Subject: Robotic mower for large gardens

Hello,

We sell garden machines under our own brand through dealers and two retail chains, and have them built under contract. We need a wire-free robotic lawn mower with a front camera, for owners of large gardens who won't bury a boundary wire. We plan 6,000 a year, at an ex-works cost of no more than €650.

It should keep 8,000 m² cut, each part every second day, working round the clock, on slopes up to 45%. The owner sets the cutting height from the phone, from 25 to 55 mm at least. The cutter turns at 2,400 rpm, like the rest of our range. We want 5.5 hours of mowing per charge at an average draw of 55 W.

It must use our existing charging station. This gives 4 A at up to 29.4 V through two contacts that meet the mower's nose 28 mm apart, either side of its centre line and 186 mm above the ground.

Ready to mow, it may be up to 800 mm long, 600 mm wide and 370 mm high, and weigh up to 17 kg, so that one person can carry it and our carton still fits.

It lives outdoors in the wet, from 0 to 50 °C, and owners will hose it down, so we ask for IPX5. It must pass EN 50636-2-107. Children and pets will be near it: it has to notice when it runs into something or is picked up, and stop its blades.

Owners change the blades themselves with one common tool. Dealers change the battery, and must not have to open the electronics to do it. Each retail chain wants its own accent colour on the flanks, without new tools or paint for the rest of the body.

Please send us a concept with your reasons.

Regards,
Product management, garden robots

---

**What the lawn asks for**

The area fixes the cut. At 28 m/min with 20% overlap, a 260 mm cut covers 0.26 × 0.8 × 28 × 60 = 350 m² an hour, or 1,900 m² in 5.5 hours. The station needs 3 hours to put back 12 Ah at 4 A, so a cycle lasts 8.5 hours and a day gives 5,400 m². I need 4,000. A 180 mm cut would give 3,750 and miss. Two discs side by side would cut more than anyone asks for, and add a second 0.9 kg motor and its bridge. I take one disc of 260 mm.

The battery follows from the station and the draw. 29.4 V is seven lithium cells in series, 25.2 V nominal. 55 W for 5.5 hours is 302 Wh, or 12 Ah. Four rows of 3 Ah cells hold just that when new, and would miss the 5.5 hours as soon as they age. So I take 3.5 Ah cells of the same size, at a higher price: 28 cells, 14 Ah, 353 Wh, 1.4 kg. They last 5.5 hours until a seventh of the capacity is gone.

**Getting up 45%**

At 14.75 kg the mower weighs 145 N. On 45% the slope pulls back 145 × 0.41 = 59 N, and I allow 14 N for rolling in grass. With two driven wheels of 121 mm radius, each needs 73 × 0.121 / 2 = 4.4 N·m. A 42 mm brushless motor with a 150:1 planetary gearbox gives 5 N·m rated and 15 peak. At 5,500 rpm it turns the wheel at 37 rpm, which is my 28 m/min.

Four driven wheels would halve the torque per wheel and grip better. They also add two gearmotors of 0.85 kg each, two more bridges, and a front axle that scrubs the turf in turns. The mass limit would bear it, but the cost aim speaks against it. So the two rear wheels drive and steer by their difference in speed, and two casters trail in front. Battery and wheel motors sit at the rear axle, where their weight presses on the driven wheels.

The wheel hangs 25.5 mm outside its last bearing. Three times the mower's weight on one wheel, 430 N, puts 11 N·m into the 12 mm shaft, or 65 MPa. The shaft ends in a hexagon, and a sintered steel hub spreads the torque into the glass-filled polypropylene rim. At 15 N·m the plastic sees about 18 MPa on 17 mm of the 17 mm hexagon. The end screw clamps steel on steel, so creep of the plastic can't loosen it.

Each caster hangs on one side of a bent 8 mm stainless rod. Half the weight times three, 216 N, acts at most 43 mm from the bend: 9.3 N·m, 185 MPa, where even annealed 304 bears 205. The same rod serves both sides, so there is one bending program.

**The cutter, and moving it**

Six blades of 0.6 mm swing on shouldered screws. A rigid bar would meet a stone with its whole mass; a 3 g blade folds back. At 2,400 rpm each pulls on its pivot with 0.0032 × 251² × 0.108 = 22 N, and the tips run at 33 m/s. The motor drives the disc directly, with 0.45 N·m rated, so there is no belt to buy or replace. Below the blades a smooth plate idles on a bearing and stands still on the grass, so the spinning disc doesn't rub on the stubble. Two holes in it let a 3 mm hex key reach any blade screw.

To change the cutting height I could raise the chassis on its wheels or raise the cutter alone. Raising the chassis moves four wheels and two drives, so I move the cutter: motor, disc and guard rise together by 45 mm, from 20 to 65. The motor stands in a cup that slides on two 8 mm rods, driven by an M8 screw. Screw and spindle lie 24 and 40 mm to either side of the rods, and the bushes are 20 mm long, so with a friction of 0.15 the screw must push about 2.5 times the unit's weight. That is near 50 N for an estimated 1.9 kg. The small gearmotor gives 0.3 N·m at the screw after its 18:54 gears. At 19% thread efficiency that is some 280 N at 2 mm/s; I rate the lift at 150 N. The thread's shallow lead holds its height without current.

**Keeping the hose out**

A closed box holds the main board, the wheel motors and most of the wiring: a tub and an upper chassis, with a 4.5 mm foam cord between them squeezed by a third. Sixteen screws close it. The tub carries motors and casters, so it is PP-GF30; the upper part is PC-ABS. Cast aluminium halves would be stiffer, but at 6,000 a year moulding puts bosses, bearing seats and cable forks into the tool at no extra cost per piece. In return the shape needs walls near 3 mm, about a degree of draft, and few slides.

What moves needs its own seal: a rubber bellows between motor cup and tub, and a shaft seal and gasket at each wheel. The battery stands in a bay that is walled off from the electronics and comes out below through a hatch with four screws.

**A shell that feels**

For collisions I could put a pressure strip round the nose and add separate lift switches. The strip is blind to the sides and the tail. Instead the whole shell floats on four posts. In each, a close-wound spring bends and lets the shell shift 9.7 mm; a plunger lets it rise 8 mm against a second spring. Magnets are read by Hall sensors through the closed wall, so nothing passes through the seal.

The lift spring has 1.27 N/mm and is compressed 7 mm at rest and 15 mm at full lift, so it ends at 19 N. Four of them and an estimated 3.2 kg of shell make 107 N, less than the 145 N that lifts the mower. A level lift by the shell is therefore reported before the wheels leave the ground.

The shell is ASA for the sun, with a PC-ABS bumper. The flank panels are separate mouldings with three screws each, so a new accent colour is a change of granulate.

On top, a large button works two switches. Either one clears a latch that cuts the supply to all drives, while the gate drivers stay live so that the bridge can brake the disc. The button also releases the lid over the keys. The camera sits in a die-cast aluminium case, because its computer makes 3 W in a sealed space.

With no boundary wire, the mower finds its place by satellite. An RTK receiver hangs under the deck, and its antenna lies on the deck under the plastic console. The same board carries 4G and Bluetooth for the owner's phone.

**Cables, assembly and service**

Looms run along both sides of the tub in forks. The blade motor's cable has a loop for the 45 mm of travel. Leads from the upper chassis have enough slack to hold it 100 mm above the tub while they are plugged in.

Casters and wheel drives go into the tub first, then the cutting unit and the main board. The upper chassis is built aside with posts, console and camera, then closed down. Battery and wheels follow. The shell comes last: it goes down 11 mm ahead of its place, so that the bumper's buffers pass the rim, then moves back and snaps onto the four balls.

**Check against the brief**

- Size: met. 713 × 542 × 332 mm, or 732 × 561 with the shell's float, lid shut, within 800 × 600 × 370.
- Mass: met, 14.75 of 17 kg.
- Area: met on paper, 10,800 m² in two days before turns and trips home; to be tested.
- Slope: torque met, 4.4 of 5 N·m; grip on wet grass to be tested. It must exceed 0.45, as the casters carry part of the weight; their share must be worked out, and lugs or weight changed if the wheels slip. Standing still with the drives off is missed, for want of a brake.
- Wire-free: position by satellite; its accuracy beside walls and trees is to be tested, and a source of RTK corrections chosen. The front camera is drawn.
- Cutting height: range met, 20 to 65 mm for the 25 to 55 asked. Motor and radio for setting it by phone are in the model; the software is still to be written.
- Cutter speed: met, 2,400 rpm.
- Run time: met on paper. 353 Wh at 55 W last 6.4 h with a new pack, and 5.5 h until a seventh of the capacity is gone. The 55 W draw is to be tested.
- Station: spacing and height met, contacts 28 mm apart at 186 mm. They lie about 70 mm behind the bumper's front, so you must confirm that the station's reach that far.
- 0 to 50 °C: to be tested, the camera case first. Common lithium cells may be charged only up to 45 °C, so cells rated for more must be found.
- IPX5: to be tested. The rim screws stand 150 mm apart beside the wheel motors, and the spindle has only the motor's sealed bearings against a jet. I would look for leaks there. Before release the spindle needs a seal ahead of those bearings, and the rim's gap between the screws must be calculated.
- EN 50636-2-107: to be tested, once the handle senses a lift. The blade tips turn 141 mm inside the flanks.
- Collision and pick-up: missed for a slow lift by the handle. A quick one is left to the motion sensor, and the shell's sensors take bumps and a level lift by the shell. Whether they report a lift by its nose before the casters rise is still to be worked out; the response of them all and the time in which the blades stop are to be tested.
- Blades, battery, accent colour: met, by one 3 mm hex key, a bay apart from the electronics and separate flank panels.
- Cost: not costed; parts and tools must be priced against €650 at 6,000 a year. Two driven wheels, one direct-driven disc, moulded chassis halves and the shared caster rod serve it.

Two trade-offs are mine, and neither can stay. The carrying handle is on the tub, so a lift by it doesn't move the shell, and the motion sensor must catch it. To that sensor a slow lift can look like a slope, so before release the handle itself must sense a lift and stop the blades. How it gives under a lift, and how its signal passes the sealed wall, must still be worked out. And the wheels have no mechanical brake: shorted windings resist rolling, but the mower may creep on a steep slope. Before release each wheel motor needs a flat brake that holds without current: on 45% it sees only 59 × 0.121 / 2 / 150 = 0.024 N·m, but has just 17 mm between motor and battery bay. Whether one fits there, and leaves the draw at 55 W while it is held open, must still be checked. The model has neither the handle's sensor nor the brakes.

design.py (build123d, millimetres) builds the pieces and their assembly, and ends with product, the parts list, where each made piece names the folder of its shop programs. Its other words: bodies: what moves as one, the first standing still; joins: how the copies of a body hold; joints: a tree, each at 0 in the pose drawn; after: joints that move first; stops: copies that meet at the end of a range; loops: pins that close a linkage; couples: gears, screws, belts and cables; rolls: how it runs on the floor; springs: their two ends; cables: drawn only; order: each copy with the way it comes from, and how far; show: about six seconds of the product at work; slack: loose by nature, but captive; along: threaded on before the wire is fixed; flexes: a piece that bends as the hinge; slings: cloth or cord fast to two bodies; bends: pressed aside as the other moves; yearly: how many are made in a year; spec: the ratings, loads, sizes and flows of such a product; drives: what moves each axis; tools: tool points with their payload; unit: two parts of one bought reducer or screw. Part 1 of 5:

FILE: design.py
"""Wire-free robotic lawn mower with a front camera: two driven wheels, two casters, a six-blade disc and a floating shell.

Sizes are given in the mower's own frame: X forward, Y to its left, Z up, the origin on the ground under the rear axle.
"""

import functools
import math
from bisect import bisect
from itertools import accumulate

from build123d import *


FACING = Rot(0, 0, -90)  # the nose points to -y
WALL = 3
DRAFT = 1
LEAST_DRAFT = 0.6
SHUT_OFF = 3  # where the halves of a mould close on each other
SEAT_BAND = 2.8  # the longest wall without draft

# Thread-forming screws: 3.9 for housings, 2.9 for boards
BOSS_D, PILOT_D, CLEAR_D, PILOT_DEPTH = 8.5, 3.1, 4.5, 12
SMALL_BOSS_D, SMALL_PILOT_D, SMALL_CLEAR_D = 6.5, 2.3, 3.2
GASKET_T, GASKET_GAP = 2, 1.3  # closed-cell EPDM foam, free and squeezed
SEAL_WASHER, WAVE_WASHER, TERMINAL_T = (8.6, 4, 1), (9, 4.3, 0.5), 0.8  # outside, bore, thickness as fitted
BOARD_T = 1.6
MAGNET_D, MAGNET_H = 6, 3
PIN_GRIP, PIN_PLAY, GLUE_GAP = 0.06, 0.25, 0.15  # of pins, bearings and magnets in moulded holes
END_PLAY = 0.3  # between a pair of bearings and their moulded shoulders

# Shell. Each list is one crease of the right half, from the tail to the nose: (x, y, z).
SHELL_WALL, HOOD_WALL, SEAM = 3.2, 3.4, 0.6
SKIRT_FOOT_Z, SKIRT_DRAFT, FLANGE_Z, FRONT_FLANGE_Z, FLANGE_W = 52, 2, 273.5, 238, 22
PANEL_Y, PANEL_Z = -206, 155  # the flat side panel passes through this line
SKIRT_SPINE, SKIRT_FANS = (-10, 350), (20, 36)
SKIRT_STATIONS = (0, 29, 33, 35, 39, 41, 45)  # they crowd round the two upright creases of the front step
STEP_CREASES = [(289, 319), (289, 319), (294, 329), (296, 331), (296, 331)]  # their x, row by row
SILL = [(-173, 0, 245), (-171, -120, 245), (-164, -180, 245), (-148, -217, 245), (-116, -241, 246), (-58, -260, 247), (-10, -267, 247), (21, -270, 246), (49, -271, 239), (76, -271, 222),
        (103, -271, 189), (130, -271, 146), (158, -271, 122), (185, -271, 115), (270, -270, 112), (373, -265, 112), (420, -260, 113), (466, -248, 114), (500, -229, 115), (522, -201, 115),
        (535, -150, 114), (540, -80, 113), (542, 0, 113)]  # the plan at the foot, with the height of the sill
TAIL_SEAM = [(-153, 0), (-151, -120), (-142, -176), (-121, -204), (-90, -221), (-35, -233)]
STEP_FOOT = [(20, -230, 268), (45, -226, 262), (70, -221, 253), (99, -215, 239), (123, -213, 221), (140, -213, 194), (157, -213, 166), (176, -213, 151), (200, -213, 148), (282, -213, 148), (289, -213, 148),
             (319, -247, 126), (326, -248, 125), (379, -245, 124), (438, -237, 124), (479, -223, 124), (506, -195, 125), (520, -145, 126), (526, -80, 126), (528, 0, 126)]
STEP_TOP = [(20, -222, 270), (45, -218, 265), (70, -214, 256), (99, -208.5, 244), (123, -208, 227), (140, -208, 200), (157, -208, 172), (176, -208, 156), (200, -208, 152), (280, -208, 152), (288, -208, 154),
            (302, -211, 169), (329, -230.5, 168), (336, -231, 168), (408, -226, 170), (451, -213, 173), (480, -196, 176), (500, -165, 181), (515, -110, 186), (520, -55, 189), (521, 0, 190)]
PANEL_FOOT = [(99, 252), (123, 236), (140, 210), (157, 182), (176, 164), (200, 159), (280, 159), (288, 162), (300, 174), (335, 175)]  # (x, z)
LEDGE = [(400, -200, 177), (438, -192, 181), (464, -177, 187), (485, -148, 198), (500, -100, 211), (505, -55, 216), (507, 0, 217)]
PANEL_TOP = [(99, FLANGE_Z), (215, FLANGE_Z), (270, 262), (335, FRONT_FLANGE_Z)]  # (x, z)
BROW = [(392, -186, FRONT_FLANGE_Z), (428, -172, FRONT_FLANGE_Z), (455, -157, FRONT_FLANGE_Z), (478, -135, 242), (495, -95, 252), (500, -55, 257), (502, 0, 258)]
ARCH = [(-190, 40), (-190, 215), (12, 215, 75), (53, 168, 90), (85, 56, 14), (373, 61), (430, 63), (500, 66.5), (560, 72), (560, 40)]  # what is cut from the skirt's foot, (x, z, radius)
BUMPER_END = [(370, 40), (372, 70, 10), (386, 108, 14), (560, 110), (560, 40)]  # (x, z, radius)
BUMPER_DIP = [(-216, 120), (-213, 110, 4), (-201, 100, 6), (201, 100, 6), (213, 110, 4), (216, 120)]  # (y, z, radius)
CAMERA_NOTCH = [(-44, 156, 14), (-53, 200, 20), (-57, 217, 8), (-68, 229, 8), (-72, 290)]  # (y, z, radius)
NOTCH_LIP, JAMB_AT, JAMB_W, JAMB_Z = 7.5, (493.5, -72), 6.4, (254, FLANGE_Z)
BUMPER_SCREWS = [(405, -245), (473, -230), (521, -130), (527, -54)]
BUMPER_LUG_Z = 96
BUFFER_W, BUFFER_FOOT_Z, BUFFER_TIP_Z = 15, 74, (103, 112)  # two arms of the bumper that land on the tub
HOOD_SCREWS = [(-122, -75, FLANGE_Z), (-84, -190, FLANGE_Z), (190, -189, FLANGE_Z), (372, -177, FRONT_FLANGE_Z)]

HOOD_SPINE, HOOD_FANS, HOOD_STATIONS = (-10, 190), (22, 52), (0, 16)
HOOD_SEAM_Z = 275.5
HOOD_SIDE = [(33, -236, 275.5), (102, -234, 274), (185, -230, 270), (241, -227, 263), (269, -226, 251), (297, -225.5, 225), (314, -225.5, 202), (331, -225.5, 178)]
HOOD_CHEEK = [(343, -225, 174.5), (369, -223, 175), (409, -217, 177), (447, -206, 183), (468, -192, 197), (483, -174, 215), (495, -155, 234), (509, -120, 260), (521, -84, 279), (526, -45, 282.5), (528, 0, 283.5)]
HOOD_SHOULDER = [(-151, 0, 281), (-149, -119, 281), (-140, -174, 281), (-119, -201, 281), (-89, -218, 281), (-35, -230, 282), (33, -233, 283), (102, -231, 282), (185, -226, 279), (250, -221, 271), (310, -218, 254),
                 (370, -213, 229), (415, -209, 205), (446, -202, 193), (467, -189, 204), (482, -172, 220), (494, -153, 238), (508, -118, 263), (520, -83, 280.5), (525, -44, 284), (527, 0, 285)]
HOOD_CREASE = [(-112, 0), (-110, -85), (-101, -132), (-80, -155), (-30, -172), (44, -179), (185, -175), (271, -166), (357, -151), (447, -124), (497, -97), (517, -78), (523.5, -43), (525.5, 0)]
CROWN = [(-115, 324.5, 3.6), (-60, 327.5, 3.4), (50, 330, 3.2), (186, 327.7, 3.8), (291, 321.5, 5), (370, 312, 5.2), (449, 301, 5.8), (530, 288.5, 5.5)]  # x, height in the middle, drop at y = 100
HOOD_BELLY = [(-153, 0.04), (-80, 0.04), (0, 0.08), (250, 0.1), (340, 0.08), (450, 0.05), (500, 0.02), (530, 0.01)]  # x, fullness of the flank
RECESS_RIM = [(-92, 0), (-90, -55), (-77, -88), (-42, -107), (55, -119), (160, -112), (238, -94), (271, -73), (285, -36), (288, 0)]
RECESS_EDGE = [(-66, 0), (-65, -45), (-56, -69), (-28, -81), (55, -86), (160, -81), (220, -70), (248, -53), (260, -25), (262, 0)]
RECESS_DEPTH, RECESS_LIP = 15, 12
BROW_RIB = [(497.3, -76, 256), (493.6, -95, 253), (486, -118, 248), (478, -134, 243.5)]  # lower edge of the hood's return beside the camera

TRIM_WALL, TRIM_BAND = 2.5, 5
TRIM_FOOT = [(35, -231.5, 267), (66, -224, 258.5), (99, -213, 246.5), (140, -206.5, 244), (185, -206.5, 241), (238, -207, 233), (256, -207, 225), (272, -207.5, 211), (286, -208.5, 194), (300, -210, 177.5)]
TRIM_SCREWS = [(135, 258.5), (222, 250), (289, 212)]  # (x, z)

APRON_WALL = 2.8
APRON_PLAN = [(-166, 0), (-165.8, -60), (-165, -115), (-160, -146), (-143, -167), (-106, -176)]
APRON_BANDS = [(61, -8), (69, -0.5), (108, 5), (119, 0), (147, 0), (154, 4), (203, 4), (210, 0), (217, -4), (240, -5.5)]  # height, how far it stands out
APRON_SCREWS, APRON_LUG_Z = [(-136, -125), (-138, 0), (-136, 125)], 236
APRON_STOP_Y, APRON_STOP_Z = -60, (149, 171)  # two ribs that land on the handle

# Shell posts: (x, y, base) on the right side; the other heights are over the base
POSTS = [(-22, -128, 254), (354, -89, 222)]
BALL_D, BALL_Z, SOCKET_D, SOCKET_H, SOCKET_DROP, SHELL_LIFT = 9, 52, 20, 11, 8, 8
WELL_D, WELL_DEPTH, POST_SCREW_X, POST_CAP_T = 19, 21, 20, 3
PLUNGER_D, PLUNGER_FOOT, PLUNGER_TOP = 10, 4, 3.5
BUMP_WIRE, BUMP_BORE, BUMP_PITCH = 1.8, 7, 1.85  # of the bump spring
SPIGOT_D, SPIGOT_L, SPIGOT_RELIEF = 8, 9.6, (6.6, 2)  # the ends of stud and plunger, which are wound into that spring
SPIGOT_ROOT_D, SPIGOT_ROOT_W, SPIGOT_ANGLE = BUMP_BORE + 0.08, 1.05, 60  # their groove, in which the wire lies tight
BUMP_TILT, STOP_RING_TILT, STOP_RING_Z = 15.5, 17, 26.5  # the shell floats 10 each way
RETAINER_T, RETAINER_HOLE_D, RETAINER_SCREW_X = 1.5, 12.5, 22.5
STUD_Z, STUD_COLLAR_D, BOOT_D, BOOT_NECK_D = 28, 11, 30, 8
LIFT_SPRING = dict(wire=1, outer=13, active_coils=4, free_length=24, fitted_length=WELL_DEPTH - PLUNGER_FOOT)
SENSOR_SCREWS = [(-10, 18), (10, 18)]  # from the Hall element
SENSOR_BOARD, BUMP_MAGNET, BUMP_MAGNET_RISE = (28, 38), (10, 5), 4.5
SHELL_SENSORS = [(22, -125, POSTS[0][2], 8.5, 90), (*POSTS[1], 26.5, 180), (*POSTS[0], 26.5, 0)]  # for bump, front and rear lift: x, y, the roof over it, its depth under that, the way of its plug

# Tub
RIM_Z, SEAL_SEAT_Z, SEAL_D, WELL_FLOOR_Z, MID_FLOOR_Z, FRONT_FLOOR_Z, TOWER_FOOT_Z = 195, 192, 4.5, 55, 143, 102, 130
TUB_TOP_Z, TUB_NOSE_X = SEAL_SEAT_Z - WALL, 452
WAIST = [(-40, -108), (404, -108, 30), (TUB_NOSE_X, -58, 20)]
REAR_WELL = [(-70, -121, 25), (-44, -147, 12), (44, -147, 12), (61, -123, 20), (76, -52, 40)]
FRONT_WELL = [(288, -98, 16), (400, -98, 25), (444, -53, 16)]
NOSE_BLOCK_X, NOSE_BLOCK_Y, NOSE_BLOCK, NOSE_RECESS = 449.5, -50, (20, 22), (13, 76, 428)
HOUSING_L, HOUSING_Y, HOUSING_FLOOR_Z, HOUSING_HOLE_D, HOUSING_SCREW = 74, 155, 85, 48, 24.5
SEAL_LINE = [(-72, -157, 22), (44, -157, 10), (66, -133, 30), (128, -110, 60), (405, -110, 32), (454, -59, 22)]
RIM_SCREWS = [(-82, -40), (-82, -116), (64, -152), (128, -122), (214, -120), (300, -122), (412, -120), (463, -56)]
WING = [(250, -113), (372, -180, 8), (398, -180, 10), (424, -118), (424, -95), (250, -95)]
TOWER_RIBS, TOWER_WEB, TOWER_WINDOW = [(22, 54), (0, 49), (-45, 49), (-42, 0)], [(300, -139), (300, -106)], (384, 164.5, 10, 5)
TRAY_DRAINS, TRAY_DRAIN_D = [(313, -128), (340, -140), (366, -166), (404, -139)], 7
HATCH_L, HATCH_W, HATCH_T, HATCH_SKIN, HATCH_XS, HATCH_SCREW, HATCH_SLOT = 112, 114, 8, 2.7, (2, 360), (41, 51), (28, -52)
BAY_L, BAY_W, BAY_TOP_Z = 82, 78, 200
BATTERY, BATTERY_PAD = (78, 74, 134), (36, 48, 6)  # seven by four 18650 cells
CABLE_Z, CABLE_Y, BLADE_CABLE_X, BLADE_CABLE_D, FORK_XS = 172, 93, 278, 6, (160, 250)  # the cables' way past the cutting unit
HANDLE_Y, HANDLE_TOP_Z, HANDLE_SCREW_XS, HANDLE_BAR_X = 73, 172, (-84, -102), -130
PORT_Z, PORT_WALL, CONTACT_Y, CONTACT_Z = 175, 2.4, 14, 9  # the port's other heights are measured down from PORT_Z
PORT_CHEEK, PORT_CHEEK_Y, PORT_TOP, PORT_SILL = (13, 54, 23.5), 32.5, -23.5, 24.5  # a cheek's width, height and depth
PORT_THROAT, PORT_MOUTH, PORT_FLARE_Z = (22.5, 17.2), (27.5, 24.5), 13  # half the width, and the floor
PORT_RELIEF, PORT_RELIEF_ANGLE = (-11.5, 8.5), 14.5  # it clears the rim of the chassis
CONTACT_T, CONTACT_W, CONTACT_R, CONTACT_LEGS, CONTACT_BENDS, CONTACT_TAIL, CONTACT_HOLE_D = 0.6, 10, 1.5, (11, 20, 2.5, 3.5), (55, -105, 50), 5, 4.3
KEEPER_Y, KEEPER_Z = -16.8, 18.1  # the back of the bar over the mouth, which each contact presses on
CARRIER_Z, CARRIER_SCREW, MAIN_BOARD, MAIN_BOARD_X, MAIN_BOARD_Z = 213, (32, 30), (126, 176), 8, 223
MAIN_BOARD_SCREWS = [(x, y) for x in (-58, 0, 58) for y in (-83, 83)] + [(-58, 0), (58, 0)]
BATTERY_HOLE_D, BATTERY_POLE_Y, SIDE_PLUG_Z, TERMINAL_REACH = 20, 3.6, 2.2, 8.4
PLUG_PEG_D, PLUG_PEGS = 3, [*((x, y) for x in (-32.35, -27.65) for y in (-82.85, 82.85)), (55.85, 43.6), (55.85, 60.4)]  # of the Molex Micro-Fit and Mini-Fit motor sockets
MAIN_PLUGS = {  # the mouth of each socket on the main board: x, y, height over the board
    "battery": (-47, 0, 10), "thermistor": (-55, 11, 6), "charger": (12, -78, 10.9), "right wheel": (-30, -88, 3.7), "left wheel": (-30, 88, 3.7), "blade": (63, 52, 5), "height": (54, -50, 7),
    "camera": (34, -50, 4.2), "receiver": (54, -30, 7), "keypad": (47, -11, 6), "home": (55, 68, 6), "rain": (4, -64, 6),
    "shell 1": (36, -83, 6), "shell 2": (50, -72, 6), "shell 3": (47, -81, 6), "shell 4": (22, 83, 6), "shell 5": (46, 75, 6), "shell 6": (34, 83, 6)}

# Upper chassis
DECK_Z, DECK_SLOPE, DOME_DRAFT = 290, 4.5, 2
DOME, DOME_NOSE_X = [(-55, -103, 45), (130, -109.5, 600), (276, -109.5, 28), (315, -58, 26), (380, -54)], 346
SHOULDER = [(-71, -156, 21), (28, -156, 30), (120, -92)]
PLATFORM = [(235, -108.5), (449, -108.5, 80)]
SPINE, SPINE_Z = [(320, -48), (452, -55, 9)], 232
DOME_EDGE, DOME_NOSE_EDGE, SHOULDER_EDGE, PLATFORM_EDGE, COVE, SPINE_COVE = 11, 5, 8, 4.5, 3, 4.5  # radii
WING_DRAIN, WING_SLOTS, WING_SLOT = (304, -130, 7), (343, -134, 9), (8, 3)  # (x, y, diameter); three slots on a circle, (x, y, radius)
SCOOP_END_U, SCOOP_W = 290, (33, 53)
WING_PIN = (402, -127, 16)
VENT, RAIN_AT, RAIN_PITCH, RAIN_DISH = (10, 73), (45, 73), 11, (14.4, 24.4, 1.2)
AERIALS = {"4G": (200, -75, 70, 18), "Bluetooth": (200, 75, 40, 10)}  # under the deck: u, v, length, width
RECEIVER_X, RECEIVER_SCREW, RECEIVER_Z, COAX_Z = 312, (20, 34), 246, 228

# Console, lid and stop button, in the deck's frame
LID = [(3, -56, 2), (170, -54, 200), (231, -46, 34)]
CONSOLE, CONSOLE_FRONT = [(-35, -50, 8), (4, -50), (8, -56, 3), *LID[1:]], (205, -49.2, 3)  # beyond its front wall lie the cheeks of the hinge
CONSOLE_H, CONSOLE_WALL = 17, 2.5
CONSOLE_SCREWS = [(-19, -42.5), (52, -47), (120, -46), (188, -42)]
LID_PIVOT, LID_OPEN, LID_PIN, LID_PIN_RECESS_D = (217, 8), 60, (4, 70), 6.5
LID_FOOT, LID_BAND, LID_BEVEL, LID_WALL = 17.5, 24, 35, 2.2
LID_CROWN, LID_CROWN_R = (100, 37), (1500, 240)  # its highest point (u, w); its radii along and across
LID_APRON_Y, LID_APRON_FOOT, LID_APRON_LEAN, LID_LUG_T, LID_CHEEK_Y, LID_CHEEK_T = 30.8, 7, 5.5, 4, 31.1, 3.9  # the lid's nose comes down between the cheeks
LID_WIRE, LID_COIL_R, LID_COILS, LID_COIL_PITCH, LID_LEGS, LID_LEG_ANGLE, LID_PRELOAD = 1.1, 3.3, 14, 1.2, (19, 32.2), 140, 165  # its torsion spring
LID_MAGNET_AT = (78, -28, 17.6)
STOP_FOOT, STOP_TOP, STOP_LIP, STOP_WALL, STOP_CROWN_R, STOP_EDGE_R = 16, 38.8, 33.6, 2.4, 330, 1.6
STOP_REAR_U, STOP_BOW, STOP_STEP_U, STOP_FRONT_U, STOP_CORNER_R = -39, (-54, 150), (-11, -6.5), 2.4, 9
STOP_PIVOT, STOP_TRAVEL, STOP_PIN, STOP_PIN_Y = (26, 11), 8, (3, 16), 40  # the hinge lies ahead of the button, so that a hit from behind presses it too
STOP_ARM_U, STOP_ARM_Y, STOP_POCKET_U, STOP_POCKET_FLOOR, STOP_POCKET_SLOPE = (-8, 39), 44.8, (-13, 42.5), 3.8, 4.7  # the pockets drain to the rear
STOP_HOOK, STOP_HOOK_ANGLE, STOP_CATCH, STOP_PRESS = (1.7, 30), 52, 1.9, 1.6  # the hook's face is square to its radius
STOP_SPRING_AT, STOP_POST, STOP_KEYS = (-21, 30), (-20, 8), [(-16, -10), (-16, 10)]
STOP_SPRING = dict(wire=0.6, outer=8, active_coils=7, free_length=21, fitted_length=16)
KEYS = [(u, v) for u in (24, 42) for v in (-20, 0, 20)]
KEY_AT, KEY_D, KEY_H = (72, 0), 16, 16.5  # the safety key's grip ends just under the closed lid
RIBBON = ["KEY", "ON", "GND", "STOP_A", "STOP_B", "LID", "KEYS", "LAMP_1", "LAMP_2", "LAMP_3", "LAMP_4", "+3V3"]  # the cores of the keypad's cable
KEYMAT, KEY_PROUD, SWITCH_H = [(-23.5, -18, 4), (13.5, -18, 1), (13.5, -31, 4), (52.5, -31, 4)], 1.5, 5
KEYPAD_U, KEYPAD_W, KEYPAD_Z, KEYPAD_SCREWS = (-24.5, 96), 76, 6.4, [(-19, -33), (8, -33), (58, -33), (90, -33)]
ANTENNA_U, ANTENNA, ANTENNA_TAPE, CABLE_HOLE_U, CABLE_HOLE_D = 155, (56, 70, 4), 0.8, 110, 20

# Camera
CAMERA_X, CAMERA_TAIL_X, CAMERA_W, CAMERA_CORNER, CAMERA_WALL = 516, 366, 90, (15, 13), 2.5
CAMERA_Z, CAMERA_TAIL_Z, CAMERA_FOOT_Z, CAMERA_LEAN, CAMERA_DRAFT = 260, 247, 212, 6, 1.5  # its face looks down at the lawn
CAMERA_HEAD_X, CAMERA_HEAD_W, CAMERA_FINS, CAMERA_FIN_Z = (466, 475), 68, range(378, 460, 9), 241  # the head's back, at the top and at the foot
CAMERA_EAR, CAMERA_EAR_T, CAMERA_SCREW, CAMERA_CABLE_X = [(410, -41, 1), (425, -57.5, 3), (443, -57.5, 3), (448, -41, 1)], 4.8, (435, -51.5), 400
COVER_SCREWS, COVER_LOBE_R, COVER_PAD_D, CAMERA_POST_D, CAMERA_DOWEL_D = [(x, -40) for x in (371, 436, 495)], 5, 5.2, 8, 4.6
COVER_BAND, COVER_TAIL, COVER_RAMP_X, COVER_RIB = 3.2, 4.8, (404, 418), (382, 13, 10)  # the rib's start, width and height
COVER_CROWN = [([(378, -35.5, 5), (491, -35.5, 6), (500, -27.7, 6)], 10), ([(386, -29, 5), (476, -29, 7), (482, -23.8, 7)], 13.2)]  # its outline at two heights
WINDOW, WINDOW_Z, LAMP, LAMP_Z = (50, 28, 2), 230.5, (46, 7), 252
BEZEL, BEZEL_Z, LAMP_RECESS = (56, 45, 1.5), 236.2, (51, 10.6, 0.8)
DAYLIGHT_AT, DAYLIGHT_D = (26.5, 246.3), 3
CAMERA_DIMPLE = (498, 229, 14)
IMAGER_X, CAMERA_BOSS_Z, VISION_SCREW_XS, LAMP_BOARD_X, LAMP_BOARD, LED_YS = 489, 254.5, (382, 438), 458, (-5, 47, 54), (-16.5, -5.5, 5.5, 16.5)

# Drive wheels: z runs outward from the middle of the tread
WHEEL_R, TREAD_R, WHEEL_RIM_R, WHEEL_COVER_R, WHEEL_Y, TREAD_HALF = 121, 112.5, 105.5, 103, 207, 17
LUG_GROUPS, LUG_PHASE, LUG_ROOT, LUG_TIP, LUG_SLANT, LUG_REACH = 7, 190, 7, 4.6, 21, 13
COVER_RISE, COVER_WALL, DISH_R, DISH_FLOOR, DISH_RIBS = 12, 2.4, 86, [(0, 6.5), (70, -2.5)], range(-125, 126, 5)
TONGUE = [(-100, -54), (24, -29, 18), (29, 0, 40), (24, 29, 18), (-100, 54)]
BADGE = [(-74, -25, 9), (-38, -23.5, 200), (11, -15, 6), (11, 15, 6), (-38, 23.5, 200), (-74, 25, 9), (-76.5, 0, 100)]
AXLE_D, AXLE_PLAY, AXLE_HEX, AXLE_END_Z, AXLE_HEX_L = 12, 0.024, 10, 8, 20
WHEEL_HUB_HEX, WHEEL_HUB_L, WHEEL_HUB_PLAY, WHEEL_HUB_FLANGE, WHEEL_WASHER = 17, 20.5, 0.08, (24, 2.5), (22, 6.6, 2)
GEARBOX_D, GEARBOX_L, GEARBOX_Y, GEARBOX_PCD, WHEEL_MOTOR_L, WHEEL_RATIO = 42, 60, 175, 36, 56, 150
CAP_SIZE, CAP_H, CAP_BOSS_H, CAP_Y = 68, 21, 11, 157
CAP_SEAT_D, CAP_SEAT_L = 20.98, 10  # bored for a 6801 bearing and its shaft seal
NUT_PLATE, NUT_PLATE_T, NUT_PLATE_HOLE_D = 60, 4, 45
MOTOR_SOCKET = (13, 8, 7)  # sunk in the wheel motor's tail

# Casters
CASTER_X, CASTER_Y, CASTER_R, CASTER_HALF, CASTER_TRAIL, CASTER_GROOVES = 386, 155, 50, 24, 22, 16
ROD_D, ROD_BEND_R, ROD_CRANK, ROD_CRANK_Z, ROD_TOP_Z, ROD_THREAD, CROSS_PIN_D = 8, 8, 37, 110, 185, 14, 2.5
BEARING_608, SPACER_D, SPACER_WALL, SPACER_L, CASTER_SCREW_R = (8, 22, 7), 12, 1.5, 30, 30

# Cutting unit, at its highest
SPINDLE_X, CUT_D, CUT_HEIGHTS, BLADES = 210, 260, (20, 65), 6
LIFT = CUT_HEIGHTS[1] - CUT_HEIGHTS[0]
BLADE_L, BLADE_W, BLADE_T, BLADE_R, BLADE_HOLE_D, BLADE_BEVEL = 44, 18, 0.6, 95, 6.4, 20
BLADE_Z, SHOULDER_D, SHOULDER_L, BLADE_SCREW_L, BLADE_SCREW_SOCKET = CUT_HEIGHTS[1] - BLADE_T / 2, 6, 1.7, 8, (3, 2.2)
INSERT, INSERT_KNURL_D, INSERT_HEAD, INSERT_MOUTH, SLEEVE = (6, 7.5), 6.3, (7.9, 0.8), (4.3, 1.4), (7, 4.3, WALL)  # the metal that the disc's screws are tightened on
DISC_R, DISC_Z, PLATE_R, PLATE_Z, PLATE_T, RECESS_R = 104, BLADE_Z + SHOULDER_L, 107.5, 58, 2, 20.5
BEARING_6809, PLATE_LIP, PLATE_STAKE, PLATE_HUB_T, PLATE_HUB_FLANGE_D = (45, 58, 7), 1.5, 1.2, 2.5, 48.5  # the skid plate idles on it
HUB_Z, HUB_D, HUB_T, HUB_BOSS_D, HUB_H, HUB_PILOT, HUB_PCD, HUB_CHAMFER = 73, 42, 7, 20, 17, (18, 2.5), 30, 0.5
SPINDLE_D, SPINDLE_L, SPINDLE_KEY, KEYWAY_DEPTHS, HUB_POCKET, SPINDLE_WASHER = 8, 12, (2, 10), (1.2, 1), (13, 4.5), (12, 4.3, 1)  # key and keyways to DIN 6885
GUARD = [(-10, -148, 40), (205, -181, 150), (312, -108, 70), (343, -64, 25), (450, -59, 35)]
GUARD_RIBS = (62, 84, 106, 128)
GUARD_RIM_Z, GUARD_WALL, GUARD_FRONT_X, GUARD_HOLES, GUARD_FINS = 60, 2.6, 385, [(275, -76), (192, -84), (105, -80)], (-40, -14, 14, 40)
CUP_Z, CUP_TOP_Z, CUP_D, CUP_SCREW_R, CUP_RIB_H, BLADE_MOTOR, BLADE_MOTOR_PCD, MOTOR_O_RING = 96, 200, 86, 34.5, 14, (57, 78), 38, (48, 2)
GUIDE_X, GUIDE_Y, GUIDE_D, GUIDE_Z, GUIDE_L, GUIDE_FLOAT, BUSH = 170, 66, 8, 146, 80, 0.8, (10, 20)  # the bushes are ISO 3547
LEAD_X, LEAD_D, LEAD_PITCH, LEAD_Z, LEAD_L, JOURNAL_D, JOURNAL_L, LEAD_TOP, LEAD_FLAT = 146, 8, 1.25, 152, 75, 5, 5, 24, 4.4
LEAD_CHAMFERS, LEAD_CLIP_D, LEAD_CLIP_W = (0.4, 0.8), 4, 0.8  # groove for DIN 6799 4
FRAME_Z, FRAME_FOOT_Z, FRAME_X, FRAME_Y, FRAME_SCREWS = 235, 158, (104, 234), 82, [(122, -90), (220, -90)]
FRAME_HOLE_D, FRAME_PEG_D, FRAME_PEG_SLOT, FRAME_PEGS = 5, 3, 1.6, [(FRAME_SCREWS[0][0] + 7, FRAME_SCREWS[0][1]), (FRAME_SCREWS[1][0] - 7, -FRAME_SCREWS[1][1])]
GEAR_MODULE, GEAR_TEETH, GEAR_Z, GEAR_W, GEAR_WEB, GEAR_ANGLE = 1, (54, 18), 240, 8, 2.8, 230
HEIGHT_MOTOR_D, HEIGHT_MOTOR_L, HEIGHT_SHAFT, HEIGHT_FLAT_L = 25, 64, 12, 8
HOME_AT, NUT_Z, NUT_PCD = (180, 47), 209, 19
COLLAR_D, COLLAR_Z = 100, 133


def tan(degrees):
    return math.tan(math.radians(degrees))


def polar(radius, degrees):
    return radius * math.cos(math.radians(degrees)), radius * math.sin(math.radians(degrees))


def both(points):
    """Places on the right side, followed by the same on the left."""
    return [*points, *((p[0], -p[1], *p[2:]) for p in reversed(points))]


def oblong(length, width, radius, x=0, y=0):
    return [(x + i * length / 2, y + j * width / 2, radius) for i, j in ((-1, -1), (1, -1), (1, 1), (-1, 1))]


def hand(corners):
    """1 if the corners run counterclockwise, else -1."""
    return 1 if sum(a[0] * b[1] - a[1] * b[0] for a, b in zip(corners, [*corners[1:], corners[0]])) > 0 else -1


def outline(corners, plane=Plane.XY):
    """A face through the corners (u, v) or (u, v, radius)."""
    corners = corners[::hand(corners)]
    spots, runs = [Vector(c[0], c[1]) for c in corners], []
    for k, corner in enumerate(corners):
        here, radius = spots[k], corner[2] if len(corner) > 2 else 0
        back, on = (spots[k - 1] - here).normalized(), (spots[(k + 1) % len(spots)] - here).normalized()
        half = math.radians(back.get_angle(on)) / 2
        runs.append([here + back * (radius / math.tan(half)), here + (back + on).normalized() * (radius / math.sin(half) - radius), here + on * (radius / math.tan(half))] if radius > 0 else [here])
    edges = []
    for run, following in zip(runs, runs[1:] + runs[:1]):
        edges += [Edge.make_three_point_arc(*run)] if len(run) == 3 else []
        edges += [Edge.make_line(run[-1], following[0])] if (run[-1] - following[0]).length > 1e-6 else []
    return plane * Face(Wire(edges))


def profile(corners):
    """A face through (radius, z) corners, to revolve about Z."""
    return outline(corners, Plane.XZ)


def inset(corners, by):
    """The same outline, moved inward."""
    spots = [Vector(c[0], c[1]) for c in corners]
    way, moved = hand(corners), []
    for k, corner in enumerate(corners):
        a, b = (spots[k] - spots[k - 1]).normalized(), (spots[(k + 1) % len(spots)] - spots[k]).normalized()
        spot = spots[k] + Vector(0, 0, way).cross(a + b) * (by / (1 + a.dot(b)))
        radius = corner[2] if len(corner) > 2 else 0
        moved.append((spot.X, spot.Y, radius and max(radius - by * math.copysign(1, way * a.cross(b).Z), 0.8)))
    return moved


def tapered(corners, z0, z1, draft=DRAFT, edge=0):
    """A drafted prism that has this outline at z0 and narrows toward z1, where its edge is rounded."""
    flip = 1 if z1 > z0 else -1
    body = Solid.extrude_taper(outline([(c[0], flip * c[1], *c[2:]) for c in corners]), (0, 0, abs(z1 - z0)), draft)
    if edge:
        body = body.fillet(edge, body.faces().sort_by(Axis.Z)[-1].edges())
    return Pos(0, 0, z0) * Rot(90 - 90 * flip, 0, 0) * body


def peg(x, y, d, z0, z1, draft=LEAST_DRAFT):
    """A drafted round boss or core pin from its root at z0 to its tip at z1, where it is d across."""
    return Solid.make_cone(d / 2 + abs(z1 - z0) * tan(draft), d / 2, abs(z1 - z0), Plane((x, y, z0), x_dir=(1, 0, 0), z_dir=(0, 0, z1 - z0)))


def pin(x, y, d, z0, z1):
    return Solid.make_cylinder(d / 2, abs(z1 - z0), Plane((x, y, min(z0, z1))))


def slab(length, width, x, y, z0, z1):
    return Solid.make_box(length, width, z1 - z0, Plane((x - length / 2, y - width / 2, z0)))


def pilot(x, y, d, mouth, floor):
    """A cored hole for a thread-forming screw, which is d across where the thread bites."""
    return peg(x, y, d - 2 * (abs(floor - mouth) - 5) * tan(LEAST_DRAFT), mouth, floor)


def lofted(*sections):
    """A body through level outlines, each given as (corners, z)."""
    return Solid.make_loft([outline(corners, Plane.XY.offset(z)).outer_wire() for corners, z in sections], ruled=len(sections) == 2)


def sideways(corners, half=70):
    """A prism across the mower, with this outline in (x, z)."""
    return Solid.extrude(outline(corners, Plane.XZ.offset(half)), (0, 2 * half, 0))


def blended(body, other, radius):
    """The two as one, with a cove where they meet above their feet."""
    joined, near = body + other, lambda solid, point: solid.shell().distance_to(point) < 1e-3
    foot = joined.bounding_box().min.Z + 0.1
    return joined.fillet(radius, [e for e in joined.edges() if (e @ 0.5).Z > foot and near(body, e @ 0.5) and near(other, e @ 0.5)])


def rib(a, b, thickness, z0, z1, draft=LEAST_DRAFT):
    """A drafted rib from a to b with its root at z0."""
    side = Vector(0, 0, 1).cross(Vector(*b) - Vector(*a)).normalized() * (thickness / 2)
    return tapered([(a[0] - side.X, a[1] - side.Y), (b[0] - side.X, b[1] - side.Y), (b[0] + side.X, b[1] + side.Y), (a[0] + side.X, a[1] + side.Y)], z0, z1, draft)


def hexagon(across_flats):
    return [polar(across_flats / math.sqrt(3), 60 * k) for k in range(6)]


def flowing(rows, steps):
    """A smooth run of values through the rows (place, value, ...), which never overshoots them."""
    gaps = [b[0] - a[0] for a, b in zip(rows, rows[1:])]
    rates = [[(v - u) / h for u, v in zip(a[1:], b[1:])] for a, b, h in zip(rows, rows[1:], gaps)]
    slopes = [rates[0], *([3 * (g + h) / ((g + 2 * h) / p + (2 * g + h) / q) if p * q > 0 else 0 for p, q in zip(a, b)] for a, b, g, h in zip(rates, rates[1:], gaps, gaps[1:])), rates[-1]]
    run = []
    for place in steps:
        k = min(max(bisect([r[0] for r in rows], place) - 1, 0), len(gaps) - 1)
        t, h = (place - rows[k][0]) / gaps[k], gaps[k]
        run.append([(1 + 2 * t) * (1 - t) ** 2 * a + t * (1 - t) ** 2 * h * p + t * t * (3 - 2 * t) * b + t * t * (t - 1) * h * q for a, b, p, q in zip(rows[k][1:], rows[k + 1][1:], slopes[k], slopes[k + 1])])
    return run


def along(points, count, first=0, last=-1):
    """Evenly spaced points on a smooth line through the given ones."""
    run = [0, *accumulate(math.dist(a, b) for a, b in zip(points, points[1:]))]
    return [Vector(*p) for p in flowing([(s, *p) for s, p in zip(run, points)], [run[first] + (run[last] - run[first]) * k / count for k in range(count + 1)])]


def ring(crease, fans, stations, xs):
    """A crease all round the shell, as points at stations: they fan out round tail and nose, and between these the numbered ones lie at the xs."""
    count = sum(fans) + stations[-1]

    def station(p):
        if p.X < xs[0]:
            return fans[0] * math.atan2(-p.Y, xs[0] - p.X) / (math.pi / 2)
        if p.X < xs[-1]:
            return fans[0] + flowing(list(zip(xs, stations)), [p.X])[0][0]
        return count - fans[1] * math.atan2(-p.Y, p.X - xs[-1]) / (math.pi / 2)

    fine = along([both([crease[1]])[1], *crease, both([crease[-2]])[1]], 900, 1, -2)
    marks, right = [station(p) for p in fine[1:-1]], [fine[0]]
    for s in range(1, count):
        k = bisect(marks, s)
        right.append(fine[k] + (fine[k + 1] - fine[k]) * ((s - marks[k - 1]) / (marks[k] - marks[k - 1])))
    return [*right, fine[-1], *(Vector(p.X, -p.Y, p.Z) for p in right[:0:-1])]


def drawn_in(points, by):
    """A ring moved inward in plan; by gives the distance at each point."""
    ways = [points[(i + 1) % len(points)] - points[i - 1] for i in range(len(points))]
    return [p + Vector(-w.Y, w.X).normalized() * by(p) for p, w in zip(points, ways)]


def sculpted(rows, blends, thickness, spans, closed=True):
    """A wall of even thickness behind a skin that is lofted through rows of points.
    blends: for each row the reach of its rounded crease to either side, 0 for a sharp one, None where the skin flows through it."""
    count = len(rows[0])

    def behind(j, i):
        row = rows[j]
        way = row[(i + 1) % count] - row[i - 1] if closed else row[min(i + 1, count - 1)] - row[max(i - 1, 0)]
        a, b = ((rows[k + 1][i] - rows[k][i]).cross(way).normalized() for k in (max(j - 1, 0), min(j, len(rows) - 2)))
        return row[i] + (a + b) * (thickness / (1 + a.dot(b)))

    def bands(skin):
        found = [[skin[0]]]
        for j, blend in list(enumerate(blends))[1:]:
            if blend:
                before, after = ([p + (q - p) * min(blend / (rows[k][i] - rows[j][i]).length, 0.4) for i, (p, q) in enumerate(zip(skin[j], skin[k]))] for k in (j - 1, j + 1))
                found[-1].append(before)
                found += [[before, [(a + b + c * 2) / 4 for a, b, c in zip(before, after, skin[j])], after], [after]]
            else:
                found[-1].append(skin[j])
                found += [[skin[j]]] if blend == 0 and j < len(rows) - 1 else []
        return found

    def curve(row, first, last):
        padded = [row[-1], *row, *row[:2]] if closed else [row[0] * 2 - row[1], *row, row[-1] * 2 - row[-2]]
        p = padded[first:last + 3]
        poles = [(p[0] + p[1] * 4 + p[2]) / 6, (p[1] * 2 + p[2]) / 3, *p[2:-2], (p[-2] * 2 + p[-3]) / 3, (p[-1] + p[-2] * 4 + p[-3]) / 6]
        return Edge.make_bspline(poles, [0] * 3 + [k / (last - first) for k in range(last - first + 1)] + [1] * 3, 3)

    back = [[behind(j, i) for i in range(count)] for j in range(len(rows))]
    strips = [*bands(rows), [rows[-1], back[-1]], *bands(back), [back[0], rows[0]]]
    cuts = [round((count - (not closed)) * k / spans) for k in range(spans + 1)]
    faces = []
    for strip in strips:
        curves = [[curve(row, first, last) for first, last in zip(cuts, cuts[1:])] for row in strip]
        faces += map(Face.make_surface_from_curves, *curves) if len(curves) == 2 else Shell.make_loft([Wire(c) for c in curves]).faces()
    if not closed:
        for end in (0, -1):
            corners = [row[end] for strip in strips for row in strip]
            on_end = lambda v: min((v.center() - c).length for c in corners) < 1e-4
            edges = [e for f in faces for e in f.edges() if all(map(on_end, e.vertices()))]
            front = len(bands(rows))
            faces += [Face.make_surface_from_curves(a, b) for a, b in zip(edges[:front], edges[front + 1:-1])]
    return Solid(Shell(faces))


def within(wall, body, start, way, share=0.5):
    """The body, cut off a share of the way through the wall that the line from start meets."""
    (near, normal), (far, _) = sorted(wall.find_intersection_points(Axis(start, way)), key=lambda hit: (hit[0] - Vector(start)).dot(Vector(way)) % 5000)[:2]
    return body.split(Plane(near + (far - near) * share, z_dir=normal), keep=Keep.TOP)


# ---------------------------------------------------------------- shell

def panel_y(z):
    return PANEL_Y + (z - PANEL_Z) * tan(SKIRT_DRAFT)


def crown(x, y):
    height, drop = flowing(CROWN, [x])[0]
    return height - drop * (y / 100) ** 2


PANEL = Plane((0, PANEL_Y, PANEL_Z), x_dir=(1, 0, 0), z_dir=(0, -1, tan(SKIRT_DRAFT)))
TRIM_SPOTS = [PANEL.to_local_coords(Vector(x, panel_y(z), z)) for x, z in TRIM_SCREWS]
TRIM_PLACES = [PANEL.location, Plane((0, -PANEL_Y, PANEL_Z), x_dir=(-1, 0, 0), z_dir=(0, 1, tan(SKIRT_DRAFT))).location]


@functools.cache
def skirt_rows():
    def tail(by):
        return [(x, y, FLANGE_Z) for x, y, _ in inset([both(TAIL_SEAM[1:2])[1], *TAIL_SEAM, HOOD_SIDE[0][:2]], by)[1:-1]]

    def round_shell(crease, row):
        a, b = STEP_CREASES[row]
        return ring(crease, SKIRT_FANS, SKIRT_STATIONS, (SKIRT_SPINE[0], a - 27, a - 4, a + 4, b - 4, b + 3, SKIRT_SPINE[1]))

    on_panel = lambda spots: [(x, panel_y(z), z) for x, z in spots]
    sill, top = round_shell(SILL, 0), round_shell([*tail(18), (45, -205, FLANGE_Z), *on_panel(PANEL_TOP), *BROW], 4)
    return [
        [Vector(p.X, p.Y, SKIRT_FOOT_Z) for p in sill],
        drawn_in(sill, lambda p: (p.Z - SKIRT_FOOT_Z) * tan(SKIRT_DRAFT)),
        round_shell([*tail(0), *STEP_FOOT], 1),
        round_shell([*tail(7), *STEP_TOP], 2),
        round_shell([*tail(13), (45, -211, 268), *on_panel(PANEL_FOOT), *LEDGE], 3),
        top,
        drawn_in(top, lambda p: FLANGE_W),
    ]


@functools.cache
def skirt_wall():
    return sculpted(skirt_rows(), [0, 5, 3.5, 4, 4, 3, 0], SHELL_WALL, 10)


def bumper_zone(gap):
    """The band round the nose that is the bumper."""
    return Solid.extrude(outline(inset(BUMPER_END, -gap), Plane.XZ.offset(300)), (0, 600, 0)) - Solid.extrude(outline(inset(BUMPER_DIP, gap), Plane.YZ.offset(440)), (140, 0, 0))


def camera_notch(wider):
    return Solid.extrude(outline(inset([*CAMERA_NOTCH, *((-y, *rest) for y, *rest in CAMERA_NOTCH[::-1])], -wider), Plane.YZ.offset(440)), (140, 0, 0))

def notch_lip():
    """The skirt's wall, thickened inward round the notch."""
    middle = len(skirt_rows()[0]) // 2
    rows = [[p - Vector(1.5, 0, 0.5) for p in row[middle - 14:middle + 15:2]] for row in skirt_rows()[2:6]]
    return sculpted([*rows[:3], [p - Vector(0, 0, 1) for p in rows[3]]], [0, 4, 4, 0], NOTCH_LIP, 1, closed=False) & camera_notch(2.6)


@functools.cache
def skirt_body():
    wall = skirt_wall()
    with BuildPart() as skirt:
        add(wall)
        extrude(outline(ARCH, Plane.XZ), 300, both=True, mode=Mode.SUBTRACT)
        add(bumper_zone(SEAM), mode=Mode.SUBTRACT)
        add(notch_lip())
        add([tapered(oblong(NOTCH_LIP, JAMB_W, 1, x, y), *JAMB_Z, LEAST_DRAFT) for x, y in both([JAMB_AT])])  # the lip runs on up to the hood
        add(camera_notch(0), mode=Mode.SUBTRACT)
        hanging = [*((x, y, BUMPER_LUG_Z) for x, y in both(BUMPER_SCREWS)), *((x, y, APRON_LUG_Z) for x, y in APRON_SCREWS)]
        add([within(wall, peg(x, y, BOSS_D, z + 50, z), (x, y, z), (0, 0, 1)) for x, y, z in hanging])
        add([within(wall, pilot(x, y, PILOT_D + 0.1, z, z + 33), (x, y, z), (0, 0, 1), 0.15) for x, y, z in hanging], mode=Mode.SUBTRACT)
        add([pin(x, y, CLEAR_D, z - 6, z + 2) for x, y, z in both(HOOD_SCREWS)], mode=Mode.SUBTRACT)
    return skirt.part


def trim_holes():
    return [place * pin(side * p.X, p.Y, CLEAR_D, -SHELL_WALL - 1, 1) for place, side in zip(TRIM_PLACES, (1, -1)) for p in TRIM_SPOTS]


def make_skirt():
    with BuildPart() as skirt:
        add(skirt_body())
        add(trim_holes(), mode=Mode.SUBTRACT)
    return skirt.part


def bumper_buffer(x, y):
    """A channel that reaches back from a screw's lug, and meets a block of the tub when the shell has floated back."""
    low, high = BUFFER_TIP_Z
    tip = NOSE_BLOCK_X - (MID_FLOOR_Z + 10 - high + SHELL_SINK) * tan(DRAFT) + SHELL_FLOAT
    side = lambda by, foot: Solid.extrude(outline([(tip - 1, high - by), (tip + 8, high - by), (x - 10, BUMPER_LUG_Z - by), (x + 40, BUMPER_LUG_Z - by), *foot], Plane.XZ.offset(100)), (0, 200, 0))
    plan = oblong(x + 30 - tip, BUFFER_W, 0, (x + 30 + tip) / 2, y)
    outside = tapered(plan, high, BUFFER_FOOT_Z - 1, LEAST_DRAFT) & side(0, [(x + 40, BUFFER_FOOT_Z), (x - 2, BUFFER_FOOT_Z), (tip - 1, low)])
    return outside - (tapered(inset(plan, 2.8), BUFFER_FOOT_Z - 1, high, LEAST_DRAFT) & side(WALL, [(x + 40, 60), (tip - 1, 60)]))


def make_bumper():
    with BuildPart() as bumper:
        add(sculpted([skirt_rows()[0], drawn_in([p + Vector(0, 0, 65) for p in skirt_rows()[0]], lambda p: 65 * tan(SKIRT_DRAFT))], [0, 0], SHELL_WALL, 10))
        wall = bumper.part
        add(bumper_zone(0), mode=Mode.INTERSECT)
        extrude(outline(ARCH, Plane.XZ), 300, both=True, mode=Mode.SUBTRACT)
        for x, y in both(BUMPER_SCREWS):
            spot = Vector(x, y, BUMPER_LUG_Z)
            reach = wall.closest_points(spot)[0] - spot
            facing = Pos(x, y) * Rot(0, 0, math.degrees(math.atan2(reach.Y, reach.X)))
            lug = bumper_buffer(x, y) if x == BUMPER_SCREWS[-1][0] else facing * tapered([(-7, -7, 5), (30, -7), (30, 7), (-7, 7, 5)], BUMPER_LUG_Z, BUMPER_LUG_Z - WALL, 3)
            add(within(wall, lug, spot, reach.normalized()))
            add(facing * tapered(oblong(2.4, 14, 0, reach.length - 0.1), BUMPER_LUG_Z, BUMPER_LUG_Z + 16, 1.5) & bumper_zone(0))  # it keeps the wall over the lug open to the mould
            add(pin(x, y, CLEAR_D, BUMPER_LUG_Z - WALL, BUMPER_LUG_Z), mode=Mode.SUBTRACT)
    return bumper.part


def hood_rows():
    round_hood = lambda crease: ring([(*p, 0)[:3] for p in crease], HOOD_FANS, HOOD_STATIONS, HOOD_SPINE)
    on_crown = lambda points, below=0: [Vector(p.X, p.Y, crown(p.X, p.Y) - below) for p in points]
    edge, shoulder = round_hood([*((x, y, HOOD_SEAM_Z) for x, y in TAIL_SEAM), *HOOD_SIDE, *HOOD_CHEEK]), round_hood(HOOD_SHOULDER)
    crease, rim = on_crown(round_hood(HOOD_CREASE)), on_crown(round_hood(RECESS_RIM))
    belly = []
    for a, b in zip(shoulder, crease):
        full = flowing(HOOD_BELLY, [a.X])[0][0]
        belly.append(Vector(a.X + (b.X - a.X) * (0.5 - full), a.Y + (b.Y - a.Y) * (0.5 - full), a.Z + (b.Z - a.Z) * (0.5 + full)))
    top = [on_crown([a + (b - a) * share for a, b in zip(crease, rim)]) for share in (1 / 3, 2 / 3)]
    opening = on_crown(round_hood(RECESS_EDGE), RECESS_DEPTH)
    return [edge, shoulder, belly, crease, *top, rim, opening, drawn_in([p - Vector(0, 0, RECESS_LIP) for p in opening], lambda p: RECESS_LIP * tan(8))]


@functools.cache
def hood_wall():
    return sculpted(hood_rows(), [0, 12, None, 0, None, None, 2, 2.5, 0], HOOD_WALL, 12)


@functools.cache
def brow_rib():
    """It closes the gap between the skirt and the hood's overhang."""
    foot = along(BROW_RIB, 6)
    sections = []
    for p in foot:
        top = min(hit.Z for hit, _ in hood_wall().find_intersection_points(Axis(p, (0, 0, 1)))) + 2.2
        lean = (top - p.Z) * tan(LEAST_DRAFT)
        sections.append(Wire.make_polygon([p + Vector(-0.9, 0, 0), p + Vector(0.9, 0, 0), (p.X + 0.9 + lean, p.Y, top), (p.X - 0.9 - lean, p.Y, top)]))
    return Solid.make_loft(sections)


RETAINER_Z = BALL_Z - SOCKET_DROP
RETAINER_SCREWS = [(x + dx, y, base + RETAINER_Z) for x, y, base in both(POSTS) for dx in (-RETAINER_SCREW_X, RETAINER_SCREW_X)]
BUMP_MAGNETS = [(x, y, roof + BUMP_MAGNET_RISE) for x, y, roof, *_ in both(SHELL_SENSORS[:1])]


def make_hood():
    wall, bosses, (magnet_d, magnet_h) = hood_wall(), both(HOOD_SCREWS) + RETAINER_SCREWS, BUMP_MAGNET
    under = lambda body, x, y: within(wall, body, (x, y, 200), (0, 0, 1))
    with BuildPart() as hood:
        add(wall)
        add([under(peg(x, y, BOSS_D, 345, z), x, y) for x, y, z in bosses])
        add([within(wall, pilot(x, y, PILOT_D + 0.1, z, z + 35), (x, y, z), (0, 0, 1), 0.15) for x, y, z in bosses], mode=Mode.SUBTRACT)
        add([brow_rib(), brow_rib().mirror(Plane.XZ)])
        cups = [(x, y, base + RETAINER_Z, SOCKET_D, SOCKET_H, 2.5) for x, y, base in both(POSTS)] + [(*at, magnet_d + GLUE_GAP, magnet_h, 1.8) for at in BUMP_MAGNETS]  # for the ball sockets and the bump magnets
        add([under(peg(x, y, d + 2 * rim, 345, mouth) - pin(x, y, d, mouth, mouth + deep) - peg(x, y, d - 3.5, mouth + deep, 345), x, y) for x, y, mouth, d, deep, rim in cups])
        for x, y, base in both(POSTS):  # a cross of ribs backs each socket, and is the seat of the ball
            seat = base + RETAINER_Z + SOCKET_H
            thick = 1.6 + 2 * (345 - seat) * tan(LEAST_DRAFT)
            ball = Pos(x, y, base + BALL_Z) * Rot(0, 90, 0) * Solid.make_sphere(BALL_D / 2 + 0.05)
            add([under(rib((x - dx, y - dy), (x + dx, y + dy), thick, 345, seat), x, y) for dx, dy in ((SOCKET_D / 2, 0), (0, SOCKET_D / 2))])
            add(ball, mode=Mode.SUBTRACT)
    return hood.part


@functools.cache
def trim_body():
    top = along(HOOD_SIDE, 40)
    ways = [(top[min(i + 1, 40)] - top[max(i - 1, 0)]).normalized() for i in range(41)]
    below = lambda by: [p + Vector(w.Z, 0, -w.X) * by for p, w in zip(top, ways)]
    rows = [[PANEL.to_local_coords(p) for p in row] for row in (along(TRIM_FOOT, 40), [p + Vector(0, 0.8, 0) for p in below(TRIM_BAND + 1.5)], below(2.4))]
    wall = sculpted(rows, [0, 1.5, 0], TRIM_WALL, 2, closed=False)
    with BuildPart() as trim:
        add(wall)
        add([within(wall, peg(p.X, p.Y, BOSS_D - 1, 40, 0), (p.X, p.Y, -5), (0, 0, 1)) for p in TRIM_SPOTS])
        add([within(wall, pilot(p.X, p.Y, PILOT_D, 0, 25), (p.X, p.Y, -5), (0, 0, 1), 0.15) for p in TRIM_SPOTS], mode=Mode.SUBTRACT)
    return trim.part


def make_right_trim():
    return trim_body()


def make_left_trim():
    with BuildPart() as trim:
        mirror(trim_body(), Plane.YZ)
    return trim.part


@functools.cache
def apron_body():
    plan = along([*((x, -y, 0) for x, y in APRON_PLAN[:0:-1]), *((x, y, 0) for x, y in APRON_PLAN)], 48)
    fade = lambda p: flowing([(0, 1), (115, 1), (150, 0), (190, 0)], [abs(p.Y)])[0][0]
    tuck = lambda p: 1 - (abs(p.Y) / -APRON_PLAN[-1][1]) ** 16
    rows = [[Vector(p.X - out * (fade(p) if out > 0 else tuck(p)), p.Y, z) for p in plan] for z, out in APRON_BANDS]
    wall = sculpted(rows, [0, *[2] * (len(rows) - 2), 0], APRON_WALL, 3, closed=False)
    with BuildPart() as apron:
        add(wall)
        for x, y in APRON_SCREWS:
            lug = Plane((x, y, APRON_LUG_Z - WALL / 2), x_dir=(0, 1, 0), z_dir=(1, 0, 0)) * tapered(oblong(16, WALL + 2 * (35 - BOSS_D / 2) * tan(LEAST_DRAFT), 0), -35, 8, LEAST_DRAFT)
            add(within(wall, lug, (x, y, APRON_LUG_Z - WALL / 2), (-1, 0, 0)))
            for side in (y - 6.2, y + 6.2):
                gusset = Plane((x, side, APRON_LUG_Z - 9.5), x_dir=(0, 1, 0), z_dir=(1, 0, 0)) * tapered(oblong(2.4, 16, 0), -35, 6, LEAST_DRAFT)
                add(within(wall, gusset.split(Plane((x + 6, 0, APRON_LUG_Z - WALL), z_dir=(-0.5, 0, 1)), keep=Keep.TOP), (x, side, APRON_LUG_Z - 9.5), (-1, 0, 0)))
        low, high = APRON_STOP_Z
        tip = HANDLE_BAR_X - 15 + (90 - HANDLE_TOP_Z + low - SHELL_SINK) * tan(DRAFT) - SHELL_FLOAT
        add([within(wall, Plane(at, x_dir=(0, 1, 0), z_dir=(1, 0, 0)) * tapered(oblong(2.4, high - low, 0), -19, 0, LEAST_DRAFT), at, (-1, 0, 0)) for at in both([(tip, APRON_STOP_Y, (low + high) / 2)])])
    return apron.part


def make_apron():
    with BuildPart() as apron:
        add(apron_body())
        add([pin(x, y, CLEAR_D, APRON_LUG_Z - WALL - 1, APRON_LUG_Z + 1) for x, y in APRON_SCREWS], mode=Mode.SUBTRACT)
    return apron.part


# ---------------------------------------------------------------- chassis

DECK = Plane((0, 0, DECK_Z), x_dir=(1, 0, -tan(DECK_SLOPE)), z_dir=(tan(DECK_SLOPE), 0, 1))
NOSE = Plane((TUB_NOSE_X - (TUB_TOP_Z - PORT_Z) * tan(DRAFT), 0, PORT_Z), x_dir=(0, -1, 0), z_dir=(1, 0, -tan(DRAFT)))  # its y points down
AXLE_SIDES = [Plane((0, 0, WHEEL_R), x_dir=(1, 0, 0), z_dir=(0, side, 0)) for side in (-1, 1)]
HATCH_SCREWS = [(i * HATCH_SCREW[0], j * HATCH_SCREW[1]) for i in (-1, 1) for j in (-1, 1)]
HOUSING_SCREWS = [(i * HOUSING_SCREW, j * HOUSING_SCREW) for i in (-1, 1) for j in (-1, 1)]
CARRIER_SCREWS = [(HATCH_XS[0] + i * CARRIER_SCREW[0], j * CARRIER_SCREW[1]) for i in (-1, 1) for j in (-1, 1)]
RECEIVER_SCREWS = [(RECEIVER_X + i * RECEIVER_SCREW[0], j * RECEIVER_SCREW[1]) for i in (-1, 1) for j in (-1, 1)]
HANDLE_SCREWS = both([(x, -HANDLE_Y) for x in HANDLE_SCREW_XS])
SOCKET_SCREWS = [(HATCH_XS[0], y) for y in (-21, 21)]
HATCH_FLOORS = list(zip(HATCH_XS, (WELL_FLOOR_Z, FRONT_FLOOR_Z)))
NUT_PLATE_Y = HOUSING_Y - WALL - (TUB_TOP_Z - WHEEL_R) * tan(LEAST_DRAFT)


def mirrored(corners):
    return [(c[0], -c[1], *c[2:]) for c in corners]


def tub_wells(wall):
    """The tub's outside, or with a wall its room."""
    top = TUB_TOP_Z + 2 * wall
    grow = 2 * wall * tan(DRAFT) - wall
    return [
        tapered(inset(both(WAIST), -grow), top, MID_FLOOR_Z + wall, DRAFT, 6 - wall),
        tapered(inset(both(REAR_WELL), -grow), top, WELL_FLOOR_Z + wall, DRAFT, 5 - wall),
        tapered(inset(both(FRONT_WELL), wall), MID_FLOOR_Z + 10, FRONT_FLOOR_Z + wall, DRAFT, 6 - wall),
        tapered(inset(oblong(HOUSING_L, 2 * HOUSING_Y, 5), -grow), top, HOUSING_FLOOR_Z + wall, LEAST_DRAFT, 4 - wall),
        *(tapered(inset(oblong(*NOSE_BLOCK, 5, NOSE_BLOCK_X - NOSE_BLOCK[0] / 2, y), wall), MID_FLOOR_Z + 10, FRONT_FLOOR_Z + wall) for y in (-NOSE_BLOCK_Y, NOSE_BLOCK_Y)),
    ]


def toward(x, y, edge):
    """The frame of a screw whose x points to the nearest point of the edge."""
    way = edge.closest_points(Vector(x, y))[0] - Vector(x, y)
    return Pos(x, y) * Rot(0, 0, math.degrees(math.atan2(way.Y, way.X))), way.length


def rim_lug(x, y, z0, z1, edge):
    """An ear of the rim, from a screw to the edge."""
    facing, reach = toward(x, y, edge)
    return facing * tapered([(-5.5, -5.5, 5.4), (reach - 3, -7), (reach - 3, 7), (-5.5, 5.5, 5.4)], z0, z1, 3)


def rim_gussets(x, y, edge):
    """The two ribs under an ear, which tie the screw's boss to the tub's wall."""
    facing, reach = toward(x, y, edge)
    return [facing * rib((0, side * 2.6), (reach + 14, side * 8), 2, TUB_TOP_Z, RIM_Z - 15) for side in (-1, 1)]


def caster_tower(side):
    """A box that is open below, with the tube for the stem's bearings and its ribs."""
    wing, y = [(x, side * y, *radius) for x, y, *radius in WING], -side * CASTER_Y
    with BuildPart() as tower:
        add(tapered(wing, RIM_Z, TOWER_FOOT_Z, LEAST_DRAFT))
        add([tapered(inset(wing, 2.9), TOWER_FOOT_Z, TUB_TOP_Z, LEAST_DRAFT), tapered(inset(wing, 2.6), RIM_Z, SEAL_SEAT_Z, 3), tapered(inset(both(SEAL_LINE), -4.4), RIM_Z + 1, SEAL_SEAT_Z, 3)], mode=Mode.SUBTRACT)
        add([peg(CASTER_X, y, BEARING_608[1] + 5.4, SEAL_SEAT_Z, TOWER_FOOT_Z), *(rib((CASTER_X, y), (CASTER_X + dx, y + side * dy), 2.6, TUB_TOP_Z, TOWER_FOOT_Z + 6) for dx, dy in TOWER_RIBS)])
        add(rib(*((x, side * y) for x, y in TOWER_WEB), 2.6, TUB_TOP_Z, TOWER_FOOT_Z + 6))
        add(peg(CASTER_X, y, BEARING_608[1] + 5.4, SEAL_SEAT_Z, RIM_Z, 3))  # this collar keeps the tray's water from the bearings
        add([pin(x, side * y, TRAY_DRAIN_D, TUB_TOP_Z, SEAL_SEAT_Z) for x, y in TRAY_DRAINS], mode=Mode.SUBTRACT)
    return tower.part
